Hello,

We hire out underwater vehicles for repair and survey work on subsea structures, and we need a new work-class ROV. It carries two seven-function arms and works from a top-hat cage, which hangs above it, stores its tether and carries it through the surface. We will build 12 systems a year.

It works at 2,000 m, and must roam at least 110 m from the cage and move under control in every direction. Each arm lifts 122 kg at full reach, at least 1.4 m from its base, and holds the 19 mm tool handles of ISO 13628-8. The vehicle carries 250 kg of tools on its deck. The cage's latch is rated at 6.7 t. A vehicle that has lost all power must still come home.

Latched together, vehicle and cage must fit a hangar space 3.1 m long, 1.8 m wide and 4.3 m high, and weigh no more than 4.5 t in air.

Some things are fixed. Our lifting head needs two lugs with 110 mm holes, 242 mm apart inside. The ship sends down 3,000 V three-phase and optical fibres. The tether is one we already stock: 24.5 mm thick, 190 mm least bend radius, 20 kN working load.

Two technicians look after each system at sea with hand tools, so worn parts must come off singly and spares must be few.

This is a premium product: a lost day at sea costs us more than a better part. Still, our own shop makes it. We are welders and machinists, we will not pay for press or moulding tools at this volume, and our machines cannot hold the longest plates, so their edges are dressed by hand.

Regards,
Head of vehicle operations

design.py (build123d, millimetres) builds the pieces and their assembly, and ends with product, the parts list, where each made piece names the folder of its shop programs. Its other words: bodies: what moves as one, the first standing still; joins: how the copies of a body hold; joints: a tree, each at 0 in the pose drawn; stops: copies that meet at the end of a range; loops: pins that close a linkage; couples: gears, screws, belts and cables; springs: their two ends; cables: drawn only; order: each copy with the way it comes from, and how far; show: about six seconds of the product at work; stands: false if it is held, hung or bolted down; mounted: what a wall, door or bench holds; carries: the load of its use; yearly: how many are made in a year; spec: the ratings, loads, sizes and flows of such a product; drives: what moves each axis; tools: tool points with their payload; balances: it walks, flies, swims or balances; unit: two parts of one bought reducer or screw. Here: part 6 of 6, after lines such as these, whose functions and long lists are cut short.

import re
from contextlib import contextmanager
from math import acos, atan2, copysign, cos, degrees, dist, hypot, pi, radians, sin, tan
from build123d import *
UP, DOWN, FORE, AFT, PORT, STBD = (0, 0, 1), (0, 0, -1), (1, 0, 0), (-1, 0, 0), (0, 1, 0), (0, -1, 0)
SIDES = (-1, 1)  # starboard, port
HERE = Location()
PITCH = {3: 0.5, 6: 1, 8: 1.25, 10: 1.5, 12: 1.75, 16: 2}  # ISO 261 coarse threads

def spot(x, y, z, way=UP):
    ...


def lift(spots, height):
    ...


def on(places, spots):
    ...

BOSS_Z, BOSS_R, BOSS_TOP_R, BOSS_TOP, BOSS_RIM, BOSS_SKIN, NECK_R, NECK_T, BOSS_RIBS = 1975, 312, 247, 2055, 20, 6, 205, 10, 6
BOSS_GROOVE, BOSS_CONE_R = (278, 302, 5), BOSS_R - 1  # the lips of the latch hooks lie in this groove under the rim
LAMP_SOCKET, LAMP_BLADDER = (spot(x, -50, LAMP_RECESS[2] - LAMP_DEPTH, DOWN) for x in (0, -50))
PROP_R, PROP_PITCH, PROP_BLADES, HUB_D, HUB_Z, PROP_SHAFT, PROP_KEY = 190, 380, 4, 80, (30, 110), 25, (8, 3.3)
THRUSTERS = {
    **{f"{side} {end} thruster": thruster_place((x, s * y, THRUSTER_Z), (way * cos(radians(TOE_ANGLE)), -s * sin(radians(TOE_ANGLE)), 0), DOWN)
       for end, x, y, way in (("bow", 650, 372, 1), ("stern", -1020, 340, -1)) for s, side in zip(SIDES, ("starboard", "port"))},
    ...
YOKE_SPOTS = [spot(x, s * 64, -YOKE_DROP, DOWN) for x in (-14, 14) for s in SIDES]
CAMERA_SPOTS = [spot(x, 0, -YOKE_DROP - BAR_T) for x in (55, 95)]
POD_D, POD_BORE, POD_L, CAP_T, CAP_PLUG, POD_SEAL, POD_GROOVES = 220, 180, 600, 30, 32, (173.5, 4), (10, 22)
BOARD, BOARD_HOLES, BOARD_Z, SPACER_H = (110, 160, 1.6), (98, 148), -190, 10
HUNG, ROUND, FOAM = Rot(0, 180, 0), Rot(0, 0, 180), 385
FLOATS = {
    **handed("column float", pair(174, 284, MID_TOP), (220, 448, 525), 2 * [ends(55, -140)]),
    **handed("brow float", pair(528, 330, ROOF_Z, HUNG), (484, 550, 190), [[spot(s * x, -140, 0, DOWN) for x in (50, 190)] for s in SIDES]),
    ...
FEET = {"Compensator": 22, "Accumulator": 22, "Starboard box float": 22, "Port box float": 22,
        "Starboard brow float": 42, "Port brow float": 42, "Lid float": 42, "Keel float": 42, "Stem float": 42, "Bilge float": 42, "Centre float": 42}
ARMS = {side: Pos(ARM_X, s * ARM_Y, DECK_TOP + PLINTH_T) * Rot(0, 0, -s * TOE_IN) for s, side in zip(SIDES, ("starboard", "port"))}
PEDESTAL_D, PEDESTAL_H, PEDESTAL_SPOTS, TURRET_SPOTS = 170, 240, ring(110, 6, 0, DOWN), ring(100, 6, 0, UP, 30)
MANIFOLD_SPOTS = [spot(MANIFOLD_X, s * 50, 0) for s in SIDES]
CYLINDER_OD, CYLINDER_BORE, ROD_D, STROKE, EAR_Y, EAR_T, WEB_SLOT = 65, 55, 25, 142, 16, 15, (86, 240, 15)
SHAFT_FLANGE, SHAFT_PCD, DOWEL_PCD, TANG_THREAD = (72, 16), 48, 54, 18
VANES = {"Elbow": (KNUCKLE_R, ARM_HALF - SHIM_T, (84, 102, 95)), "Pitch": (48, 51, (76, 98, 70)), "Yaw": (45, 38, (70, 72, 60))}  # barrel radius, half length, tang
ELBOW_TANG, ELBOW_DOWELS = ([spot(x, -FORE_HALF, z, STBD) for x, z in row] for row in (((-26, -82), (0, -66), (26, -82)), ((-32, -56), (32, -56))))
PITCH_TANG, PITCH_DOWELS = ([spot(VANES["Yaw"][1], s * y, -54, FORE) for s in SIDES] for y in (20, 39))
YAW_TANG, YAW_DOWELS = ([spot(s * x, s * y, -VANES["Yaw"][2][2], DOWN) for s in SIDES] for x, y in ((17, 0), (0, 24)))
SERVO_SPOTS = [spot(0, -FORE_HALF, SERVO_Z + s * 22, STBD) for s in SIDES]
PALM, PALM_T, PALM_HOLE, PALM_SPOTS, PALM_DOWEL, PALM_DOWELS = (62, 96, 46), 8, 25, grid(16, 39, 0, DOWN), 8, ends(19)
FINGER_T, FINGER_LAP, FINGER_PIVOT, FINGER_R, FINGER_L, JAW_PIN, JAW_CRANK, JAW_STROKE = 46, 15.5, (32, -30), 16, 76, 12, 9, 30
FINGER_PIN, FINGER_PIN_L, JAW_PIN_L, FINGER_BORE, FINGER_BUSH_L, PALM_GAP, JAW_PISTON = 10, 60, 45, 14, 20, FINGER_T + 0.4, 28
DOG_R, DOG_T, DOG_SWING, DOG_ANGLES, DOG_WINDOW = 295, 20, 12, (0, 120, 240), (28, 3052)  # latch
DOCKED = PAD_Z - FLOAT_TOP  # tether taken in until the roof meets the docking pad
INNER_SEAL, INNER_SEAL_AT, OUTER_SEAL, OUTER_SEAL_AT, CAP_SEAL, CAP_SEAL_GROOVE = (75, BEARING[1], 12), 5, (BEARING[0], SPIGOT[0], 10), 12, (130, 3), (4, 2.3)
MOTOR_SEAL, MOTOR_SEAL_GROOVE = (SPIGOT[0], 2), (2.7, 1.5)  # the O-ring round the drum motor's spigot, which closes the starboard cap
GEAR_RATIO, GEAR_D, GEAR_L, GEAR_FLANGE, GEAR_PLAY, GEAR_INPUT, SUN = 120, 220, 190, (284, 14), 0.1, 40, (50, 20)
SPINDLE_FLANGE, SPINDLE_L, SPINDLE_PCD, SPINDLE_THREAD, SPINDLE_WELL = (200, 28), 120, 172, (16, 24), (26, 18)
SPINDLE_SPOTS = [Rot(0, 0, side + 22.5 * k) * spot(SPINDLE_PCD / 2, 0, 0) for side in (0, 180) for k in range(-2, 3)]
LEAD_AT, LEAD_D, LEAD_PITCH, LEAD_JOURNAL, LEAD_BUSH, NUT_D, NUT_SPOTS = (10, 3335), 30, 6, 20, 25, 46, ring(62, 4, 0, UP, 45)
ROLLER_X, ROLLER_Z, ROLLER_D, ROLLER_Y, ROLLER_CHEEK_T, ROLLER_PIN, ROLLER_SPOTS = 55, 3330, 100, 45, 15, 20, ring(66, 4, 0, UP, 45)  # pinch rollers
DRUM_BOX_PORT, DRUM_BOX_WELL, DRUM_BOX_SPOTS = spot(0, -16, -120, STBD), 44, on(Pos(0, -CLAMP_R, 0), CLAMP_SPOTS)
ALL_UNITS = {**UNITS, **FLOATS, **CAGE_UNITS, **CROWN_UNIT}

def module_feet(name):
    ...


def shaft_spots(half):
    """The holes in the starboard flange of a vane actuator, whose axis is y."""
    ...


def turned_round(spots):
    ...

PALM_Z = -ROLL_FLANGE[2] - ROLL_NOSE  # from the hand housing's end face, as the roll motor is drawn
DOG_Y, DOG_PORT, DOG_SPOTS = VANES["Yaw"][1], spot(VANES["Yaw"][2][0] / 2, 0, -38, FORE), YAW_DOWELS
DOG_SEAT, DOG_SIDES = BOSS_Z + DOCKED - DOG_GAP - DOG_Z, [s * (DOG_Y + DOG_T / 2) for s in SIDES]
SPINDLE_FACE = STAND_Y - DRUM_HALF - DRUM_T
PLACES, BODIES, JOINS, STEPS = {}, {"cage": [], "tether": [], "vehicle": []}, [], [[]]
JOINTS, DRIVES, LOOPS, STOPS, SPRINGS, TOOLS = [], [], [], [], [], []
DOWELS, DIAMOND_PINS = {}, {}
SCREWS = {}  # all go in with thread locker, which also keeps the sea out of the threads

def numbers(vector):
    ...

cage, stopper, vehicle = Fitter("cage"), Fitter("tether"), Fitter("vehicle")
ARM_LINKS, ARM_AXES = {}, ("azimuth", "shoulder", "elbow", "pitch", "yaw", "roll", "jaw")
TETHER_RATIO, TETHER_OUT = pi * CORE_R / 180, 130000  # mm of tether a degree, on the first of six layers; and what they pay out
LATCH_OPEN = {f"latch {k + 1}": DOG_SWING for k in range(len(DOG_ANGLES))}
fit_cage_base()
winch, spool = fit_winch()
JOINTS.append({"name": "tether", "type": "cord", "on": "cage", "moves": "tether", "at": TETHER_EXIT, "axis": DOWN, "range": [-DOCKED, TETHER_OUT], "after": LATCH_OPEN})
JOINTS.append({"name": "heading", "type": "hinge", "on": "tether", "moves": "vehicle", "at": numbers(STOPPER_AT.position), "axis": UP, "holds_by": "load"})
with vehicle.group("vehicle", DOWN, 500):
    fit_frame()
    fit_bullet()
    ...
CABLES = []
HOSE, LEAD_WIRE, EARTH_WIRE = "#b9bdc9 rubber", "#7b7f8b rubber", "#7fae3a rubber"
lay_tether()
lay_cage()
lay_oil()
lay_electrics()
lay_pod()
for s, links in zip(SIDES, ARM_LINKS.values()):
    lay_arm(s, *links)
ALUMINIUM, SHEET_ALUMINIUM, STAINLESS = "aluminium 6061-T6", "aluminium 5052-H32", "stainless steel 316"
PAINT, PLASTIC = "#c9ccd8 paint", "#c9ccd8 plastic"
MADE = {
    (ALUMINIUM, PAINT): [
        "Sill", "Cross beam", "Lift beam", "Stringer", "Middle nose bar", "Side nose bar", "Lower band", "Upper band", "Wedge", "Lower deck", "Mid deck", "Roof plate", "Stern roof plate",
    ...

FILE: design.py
def threads(spots, m, depth, male=False, pitch=None):
    return [{"male": male, "d": m, "pitch": pitch or PITCH[m], "from": numbers(s.position), "to": numbers(lift([s], -depth)[0].position)} for s in spots]


def bought(name, kg, *tapped, material=STAINLESS, finish=PAINT):
    return {"bought": name, "material": material, "finish": finish, "grams": round(1000 * kg), **({"threads": sum(tapped, [])} if tapped else {})}


def bought_unit(piece, name, kg, **look):
    return {piece: bought(name, kg, *[threads(*ALL_UNITS[piece][2:4], 26)] * (piece not in FEET), **look)}


SHAPED = {"column": 0.75, "brow": 0.44, "box": 0.89}  # what is left of the block


def bought_float(piece):
    length, width, height = FLOATS[piece][1]
    left = SHAPED.get(piece.split()[1], 1)
    name = f"buoyancy block {length} x {width} x {height}{', cut to shape,' * (left < 1)} with inserts, syntactic foam {FOAM} kg/m3 for 2,000 m"
    return bought_unit(piece, name, round(left * FOAM * length * width * height / 1e9, 1), material="resin", finish="#3c3e46 plastic")[piece]


def two_parts(piece, name, kgs, case=(), shaft=(), moving="shaft"):
    return {piece: bought(name, kgs[0], *case), f"{piece} {moving}": bought(name, kgs[1], *shaft, finish="stainless steel")}


def vane(piece, kind, name, kgs, tang):
    return two_parts(piece, name, kgs, [threads(tang, 10, TANG_THREAD)], [threads(turned_round(shaft_spots(VANES[kind][1])), 10, SHAFT_FLANGE[1] - 0.4)])


PAN_TILT = "oil-filled pan-and-tilt unit with worm gear motors and position feedback, 24 V 40 W, 20 Nm"
WRIST_UNIT = "hydraulic wrist motor 30 cc, 85 Nm, with resolver and 28 mm jaw piston, 207 bar"
DRUM_GEAR = f"three-stage planetary winch gearbox {GEAR_RATIO}:1, 6000 Nm, oil-filled, with main bearings, face seal and compensating diaphragm"
CYLINDER, LEAD, ROLLER_BEARING = f"hydraulic cylinder {CYLINDER_BORE}/{ROD_D} x {STROKE} with bronze-bushed eyes and stroke sensor, 207 bar", "lead screw Tr30x6 with flanged bronze nut", "spherical roller bearing 22213, stainless"
BOUGHT = {
    **bought_unit("Power unit", "subsea hydraulic power unit, oil-filled motor 3000 V 93 kW with piston pump 240 L/min at 207 bar and relief valve", 360),
    **bought_unit("Transformer", "oil-filled instrument transformer 3000 V to 230 V, 3.5 kW, with fuses and insulation monitor", 55),
    **bought_unit("Filter", "pressure line filter 10 um with bypass, 240 L/min, 207 bar", 8),
    **bought_unit("Oil tank", "closed oil tank 7 L with 10 um return filter, bypass and suction stub DN63, 240 L/min", 13),
    **bought_unit("Doppler log", "Doppler velocity log 1200 kHz, 24 V 8 W", 13),
    **bought_unit("Gyro", "fibre-optic gyro with depth gauge, 24 V 15 W", 9),
    **bought_unit("Sonar", "multibeam obstacle-avoidance sonar 750 kHz, 24 V 25 W", 2.5, finish="#3c3e46 plastic"),
    **bought_unit("Anode", "zinc anode 3.4 kg with threaded core", 3.4, material="zinc", finish="zinc"),
    **bought_unit("Cage anode", "zinc anode 3.4 kg with threaded core", 3.4, material="zinc", finish="zinc"),
    **{piece: bought_float(piece) for piece in FLOATS},
    **bought_unit("Arm valve pack", "oil-filled eight-function valve pack, 24 V 60 W, 207 bar", 26),
    **bought_unit("Termination box", "oil-filled tether termination box, 3000 V", 32),
    **bought_unit("Thruster valve pack", "oil-filled eight-station servo valve pack, 24 V 80 W, 207 bar", 36),
    **bought_unit("Compensator", "spring-loaded oil compensator 9 L with level sensor", 14),
    **bought_unit("Box compensator", "spring-loaded oil compensator 5 L with level sensor", 9),
    **bought_unit("Motor compensator", "spring-loaded oil compensator 4 L with level sensor", 7),
    **bought_unit("Accumulator", "hydraulic bladder vessel 4 L, 207 bar", 14),
    **bought_unit("Cage valve box", "oil-filled valve box with telemetry and a relief valve for the drum motor, 24 V 60 W, 183 bar", 55),
    **bought_unit("Cage power unit", "subsea hydraulic power unit 440 V 5.5 kW, 14 L/min at 183 bar", 48),
    **bought_unit("Junction box", "oil-filled umbilical junction box with transformer, 3000 V", 60),
    **bought_unit("Umbilical termination", "oil-filled umbilical termination with armour socket, 3000 V", 45),
    **bought_unit("Cage compensator", "spring-loaded oil compensator 6 L with level sensor", 16),
    **two_parts("Thruster motor", "axial-piston thruster motor 45 cc with thrust bearings and shaft seal, 207 bar", (10, 1.3), shaft=[threads([spot(0, 0, HUB_Z[1] - 1)], 10, 26)]),
    **two_parts("Azimuth actuator", "helical rotary actuator 1500 Nm, 240 degrees, with bearings and resolver, 207 bar", (13, 9),
                [threads(PEDESTAL_SPOTS, 16, 36)], [threads(on(Pos(0, 0, PEDESTAL_H), TURRET_SPOTS), 12, 26)]),
    **vane("Elbow actuator", "Elbow", "vane actuator 1300 Nm, 270 degrees, with bearings, oil galleries and resolver, 207 bar", (5.2, 1.6), turned_round(ELBOW_TANG)),
    **vane("Pitch actuator", "Pitch", "vane actuator 750 Nm, 180 degrees, with bearings, oil galleries and resolver, 207 bar", (3.2, 1.3), turned_round(PITCH_TANG)),
    **vane("Yaw actuator", "Yaw", "vane actuator 450 Nm, 180 degrees, with bearings, oil galleries and resolver, 207 bar", (1.9, 1.1), YAW_TANG),
    **vane("Latch actuator", "Yaw", "load-bearing rotary actuator 300 Nm with spring return and limit switch, 183 bar", (2.8, 1.2), DOG_SPOTS),
    **two_parts("Roll motor", WRIST_UNIT, (1, 1), shaft=[threads(on(Pos(0, 0, PALM_Z), PALM_SPOTS), 6, 12)]),
    "Jaw piston": bought(WRIST_UNIT, 0.15, finish="stainless steel"),
    "Cylinder barrel": bought(CYLINDER, 3),
    "Cylinder rod": bought(CYLINDER, 1.6, finish="chrome"),
    "Manifold": bought("servo valve manifold, two stations with arm controller, 24 V 25 W, 207 bar", 4, threads(MANIFOLD_SPOTS, 10, 22)),
    "Servo block": bought("servo valve block, five stations with resolver interface, 24 V 20 W, 207 bar", 1.8, threads(turned_round(SERVO_SPOTS), 6, 14)),
    "Large washer": bought("ISO 7093 large washer M10", 0.012),
    "Lock washer": bought("wedge-lock washer pair M10", 0.002, finish="stainless steel"),
    "Earth lug": {"bought": "ring terminal M6 for the earth wire", "material": "copper", "finish": "copper"},
    "Bladder": bought("oil compensating bladder 0.35 L with banjo bolt M16", 0.3, threads([LAMP_BLADDER], 16, 16, True), material="rubber NBR", finish="black rubber"),
    "Lamp seal": bought("O-ring 220 x 4, NBR 70", 0.011, material="rubber NBR", finish="black rubber"),
    "Fill plug": bought("screw plug M8 with bonded seal", 0.007, threads([HERE], 8, 10, True), finish="stainless steel"),
    "Tether stopper": bought("resin-cast bronze tether stopper with polyurethane bend restrictor, 24.5 mm, 20 kN", 0.6, material="phosphor bronze", finish="dark grey plastic"),
    "Leak probe": bought("water leak probe with two electrodes", 0.005, material="ABS", finish="black plastic"),
    "Finger pin": {"bought": f"ISO2338 {FINGER_PIN}x{FINGER_PIN_L}", "material": STAINLESS},
    "Jaw pin": {"bought": f"ISO 8734 dowel {JAW_PIN} m6 x {JAW_PIN_L}, martensitic stainless hardened to 50 HRC, hard-chromed", "material": "stainless steel 420", "finish": "chrome"},
    "Finger bush": {"bought": f"ISO 4379 bronze bush {FINGER_PIN} x {FINGER_BORE} x {FINGER_BUSH_L}", "material": "phosphor bronze", "finish": "bronze"},
    "Pan base": bought(PAN_TILT, 1.6),
    "Pan head": bought(PAN_TILT, 1.5),
    "Tilt yoke": bought(PAN_TILT, 0.7, threads(YOKE_SPOTS, 8, 16)),
    "Camera": bought("subsea video camera with right-angle plug, 24 V 10 W", 3, threads(CAMERA_SPOTS, 8, 16)),
    "Rail elbow": {"bought": "short-radius butt-weld elbow 90 degrees, 100 x 5", "material": ALUMINIUM, "finish": PAINT},
    "Socket": bought("keyed subsea bulkhead connector M16", 0.07, threads([HERE], 16, 16, True), finish="black rubber"),
    "Relief valve": bought("subsea pressure relief valve M16 with hand vent, opens at 0.7 bar, for 2,000 m", 0.06, threads([HERE], 16, 16, True), finish="stainless steel"),
    "Pod seal": {"bought": f"ORING {POD_SEAL[0]}x{POD_SEAL[1]}", "material": "rubber NBR"},
    "Spacer": {"bought": f"STANDOFF M3x{SPACER_H}"},
    "Power supply": bought("power supply 230 V to 24 V, 1000 W, with fan, input fuse, fused outputs and thermal cut-out", 1.5, threads(module_feet("Power supply"), 3, 8), material=ALUMINIUM, finish="aluminium"),
    "Multiplexer": bought("fibre-optic video and data multiplexer, 24 V 15 W", 0.6, threads(module_feet("Multiplexer"), 3, 8), material=ALUMINIUM, finish="aluminium"),
    **two_parts("Drum motor", "variable piston motor 4 to 20 cc, 52 Nm at 183 bar, with pressure control, load-holding valve and spring-applied brake 75 Nm", (14, 1.3)),
    "Drum gear hub": bought(DRUM_GEAR, 28),
    "Drum gear spindle": bought(DRUM_GEAR, 18, threads(lift(SPINDLE_SPOTS, SPINDLE_FACE), *SPINDLE_THREAD), finish="stainless steel"),
    "Drum gear input": bought(DRUM_GEAR, 2, finish="stainless steel"),
    **two_parts("Slip ring", "oil-filled slip ring 3000 V in its terminal housing, with fibre-optic rotary joint and payout encoder", (12, 0.8), moving="rotor"),
    **two_parts("Roller motor", "orbital hydraulic motor 20 cc with long keyed shaft 25, 45 Nm at 183 bar", (2.4, 0.8)),
    **two_parts("Traverse motor", "oil-filled servo gear motor with encoder, 24 V 200 W, 12 Nm", (3.8, 0.3)),
    "Lead screw": bought(LEAD, 4.4, finish="stainless steel"),
    "Lead nut": bought(LEAD, 0.8, material="phosphor bronze", finish="bronze"),
    "Gaiter": bought("ribbed rubber gaiter 98 x 470", 0.7, material="rubber NBR", finish=HOSE),
    "Hose clip": bought("hose clip 70-90 x 9", 0.014, finish="stainless steel"),
    "Bearing inner ring": bought(ROLLER_BEARING, 0.9, finish="stainless steel"),
    "Bearing outer ring": bought(ROLLER_BEARING, 0.7, finish="stainless steel"),

    **{piece: bought("rotary shaft seal DIN 3760 {} x {} x {}, with stainless spring".format(*size), kg, material="rubber NBR", finish="black rubber")
       for piece, size, kg in (("Inner seal", INNER_SEAL, 0.08), ("Outer seal", OUTER_SEAL, 0.05))},
    "Cap seal": {"bought": f"ORING {CAP_SEAL[0]}x{CAP_SEAL[1]}", "material": "rubber NBR"},
    "Motor seal": {"bought": f"ORING {MOTOR_SEAL[0]}x{MOTOR_SEAL[1]}", "material": "rubber NBR"},
    "Bearing compensator": bought("spring-loaded oil compensator 0.03 L with stud M8 and bonded seal", 0.15, threads([HERE], 8, 10, True)),
    "Drum junction box": bought("oil-filled junction box 3000 V with tether gland and fibre splice tray", 2.5, threads(DRUM_BOX_SPOTS, 10, 28)),
    "Drive roller": bought("grooved drive roller 100 x 89, polyurethane on a stainless hub, keyed bore 25", 1.6, finish="dark grey plastic"),
    "Idle roller": bought("grooved roller 100 x 60, polyurethane on a stainless hub, bushed bore 20", 1.1, finish="dark grey plastic"),
    **{piece: {"bought": f"{standard} M{m}x{length}", "material": STAINLESS} for piece, (standard, m, length) in SCREWS.items()},
    **{piece: {"bought": f"ISO 8733 pull dowel {d} m6 x {length} with thread M{pull[0]}" if pull else f"ISO2338 {d}x{length}", "material": STAINLESS} for piece, (d, length, pull) in DOWELS.items()},
}


def both_arms(**moves):
    """The same move on both arms, mirrored where it turns sideways."""
    return {f"{side} {joint}": value * (s if joint in ("azimuth", "yaw") else 1) for s, side in zip(SIDES, ARMS) for joint, value in moves.items()}


def swim(turns, tether):
    return {**{name: 360 * turns for name in THRUSTERS}, "drum": -round(tether / TETHER_RATIO, 2), "pinch roller": round(degrees(tether / ROLLER_X)), "idle roller": -round(degrees(tether / ROLLER_X))}


PAYLOAD, LATCH_LOAD = 2500, 66000  # N: 250 kg on the vehicle's deck, 6.7 t on the latch, which alone carries the vehicle in air
HOOK_SHARE = 1 / 4  # the centre of mass lies aft of the eye, so the four aft hooks carry nearly all
HOOK_LOADS = [{"on": f"Latch hook-{k}", "newtons": LATCH_LOAD * HOOK_SHARE, "way": DOWN, "at": numbers((place * Pos((BOSS_GROOVE[1] + BOSS_R) / 2 - DOG_R, 0, DOG_SEAT)).position)}
              for k, place in enumerate(PLACES["Latch hook"], 1) if place.position.X < 0]

product = {
    "name": "Work-class ROV with top-hat tether management system",
    "yearly": 12,
    "pieces": {**{piece: {"folder": re.sub(r"\W", "_", piece.lower()), "material": material, "finish": finish} for (material, finish), pieces in MADE.items() for piece in pieces}, **BOUGHT},
    "bodies": BODIES,
    "joins": JOINS,
    "joints": JOINTS,
    "stops": STOPS,
    "springs": SPRINGS,
    "loops": LOOPS,
    "couples": [{"follows": "tether", "drive": "drum", "ratio": TETHER_RATIO, "drum": "Drum core-1"},
                {"follows": "drum rotor", "drive": "drum", "ratio": -GEAR_RATIO, "between": ["Drum gear input-1", "Drum gear hub-1"], "unit": True},
                {"follows": "lead screw", "drive": "traverse", "ratio": -360 / LEAD_PITCH, "between": ["Lead screw-1", "Lead nut-1"], "unit": True}],
    "drives": DRIVES,
    "tools": TOOLS,
    "balances": True,
    "cables": CABLES,
    "order": STEPS[0],
    "show": [
        {"move": {**swim(2, 350), **LATCH_OPEN, **both_arms(**dict.fromkeys(ARM_AXES, 0)), "traverse": 25, "heading": 0, "upper tilt": -20}, "seconds": 1},
        {"light": True, "move": {**swim(4, 350), **both_arms(shoulder=45, elbow=95, azimuth=10, jaw=JAW_STROKE), "heading": 30, "upper pan": 25, "lower tilt": 20}, "seconds": 1.3},
        {"move": {**swim(6, 350), **both_arms(shoulder=70, elbow=120, pitch=-40, yaw=25, roll=90, azimuth=15), "heading": -15, "upper pan": -25, "upper tilt": 10, "lower pan": 20}, "seconds": 1.1},
        {"move": {**swim(7, 350), **both_arms(jaw=0, roll=270)}, "seconds": 0.8},
        {"move": {**swim(9, 350), **both_arms(shoulder=0, elbow=0, pitch=0, yaw=0, roll=360, azimuth=0), "heading": 0, "upper pan": 0, "upper tilt": 0, "lower pan": 0}, "seconds": 1.3},
        {"move": {**swim(11, DOCKED), "traverse": 0}, "seconds": 1.1},
        {"move": {name: 0 for name in LATCH_OPEN}, "seconds": 0.5},
    ],
    "carries": [{"on": ["Lower deck-1"], "newtons": PAYLOAD}],
    "stands": False,  # the cage hangs on the ship's umbilical
    "mounted": ["Clevis cheek-1", "Clevis cheek-2"],
    "spec": {"grams": 3950000, "loads": HOOK_LOADS},
}
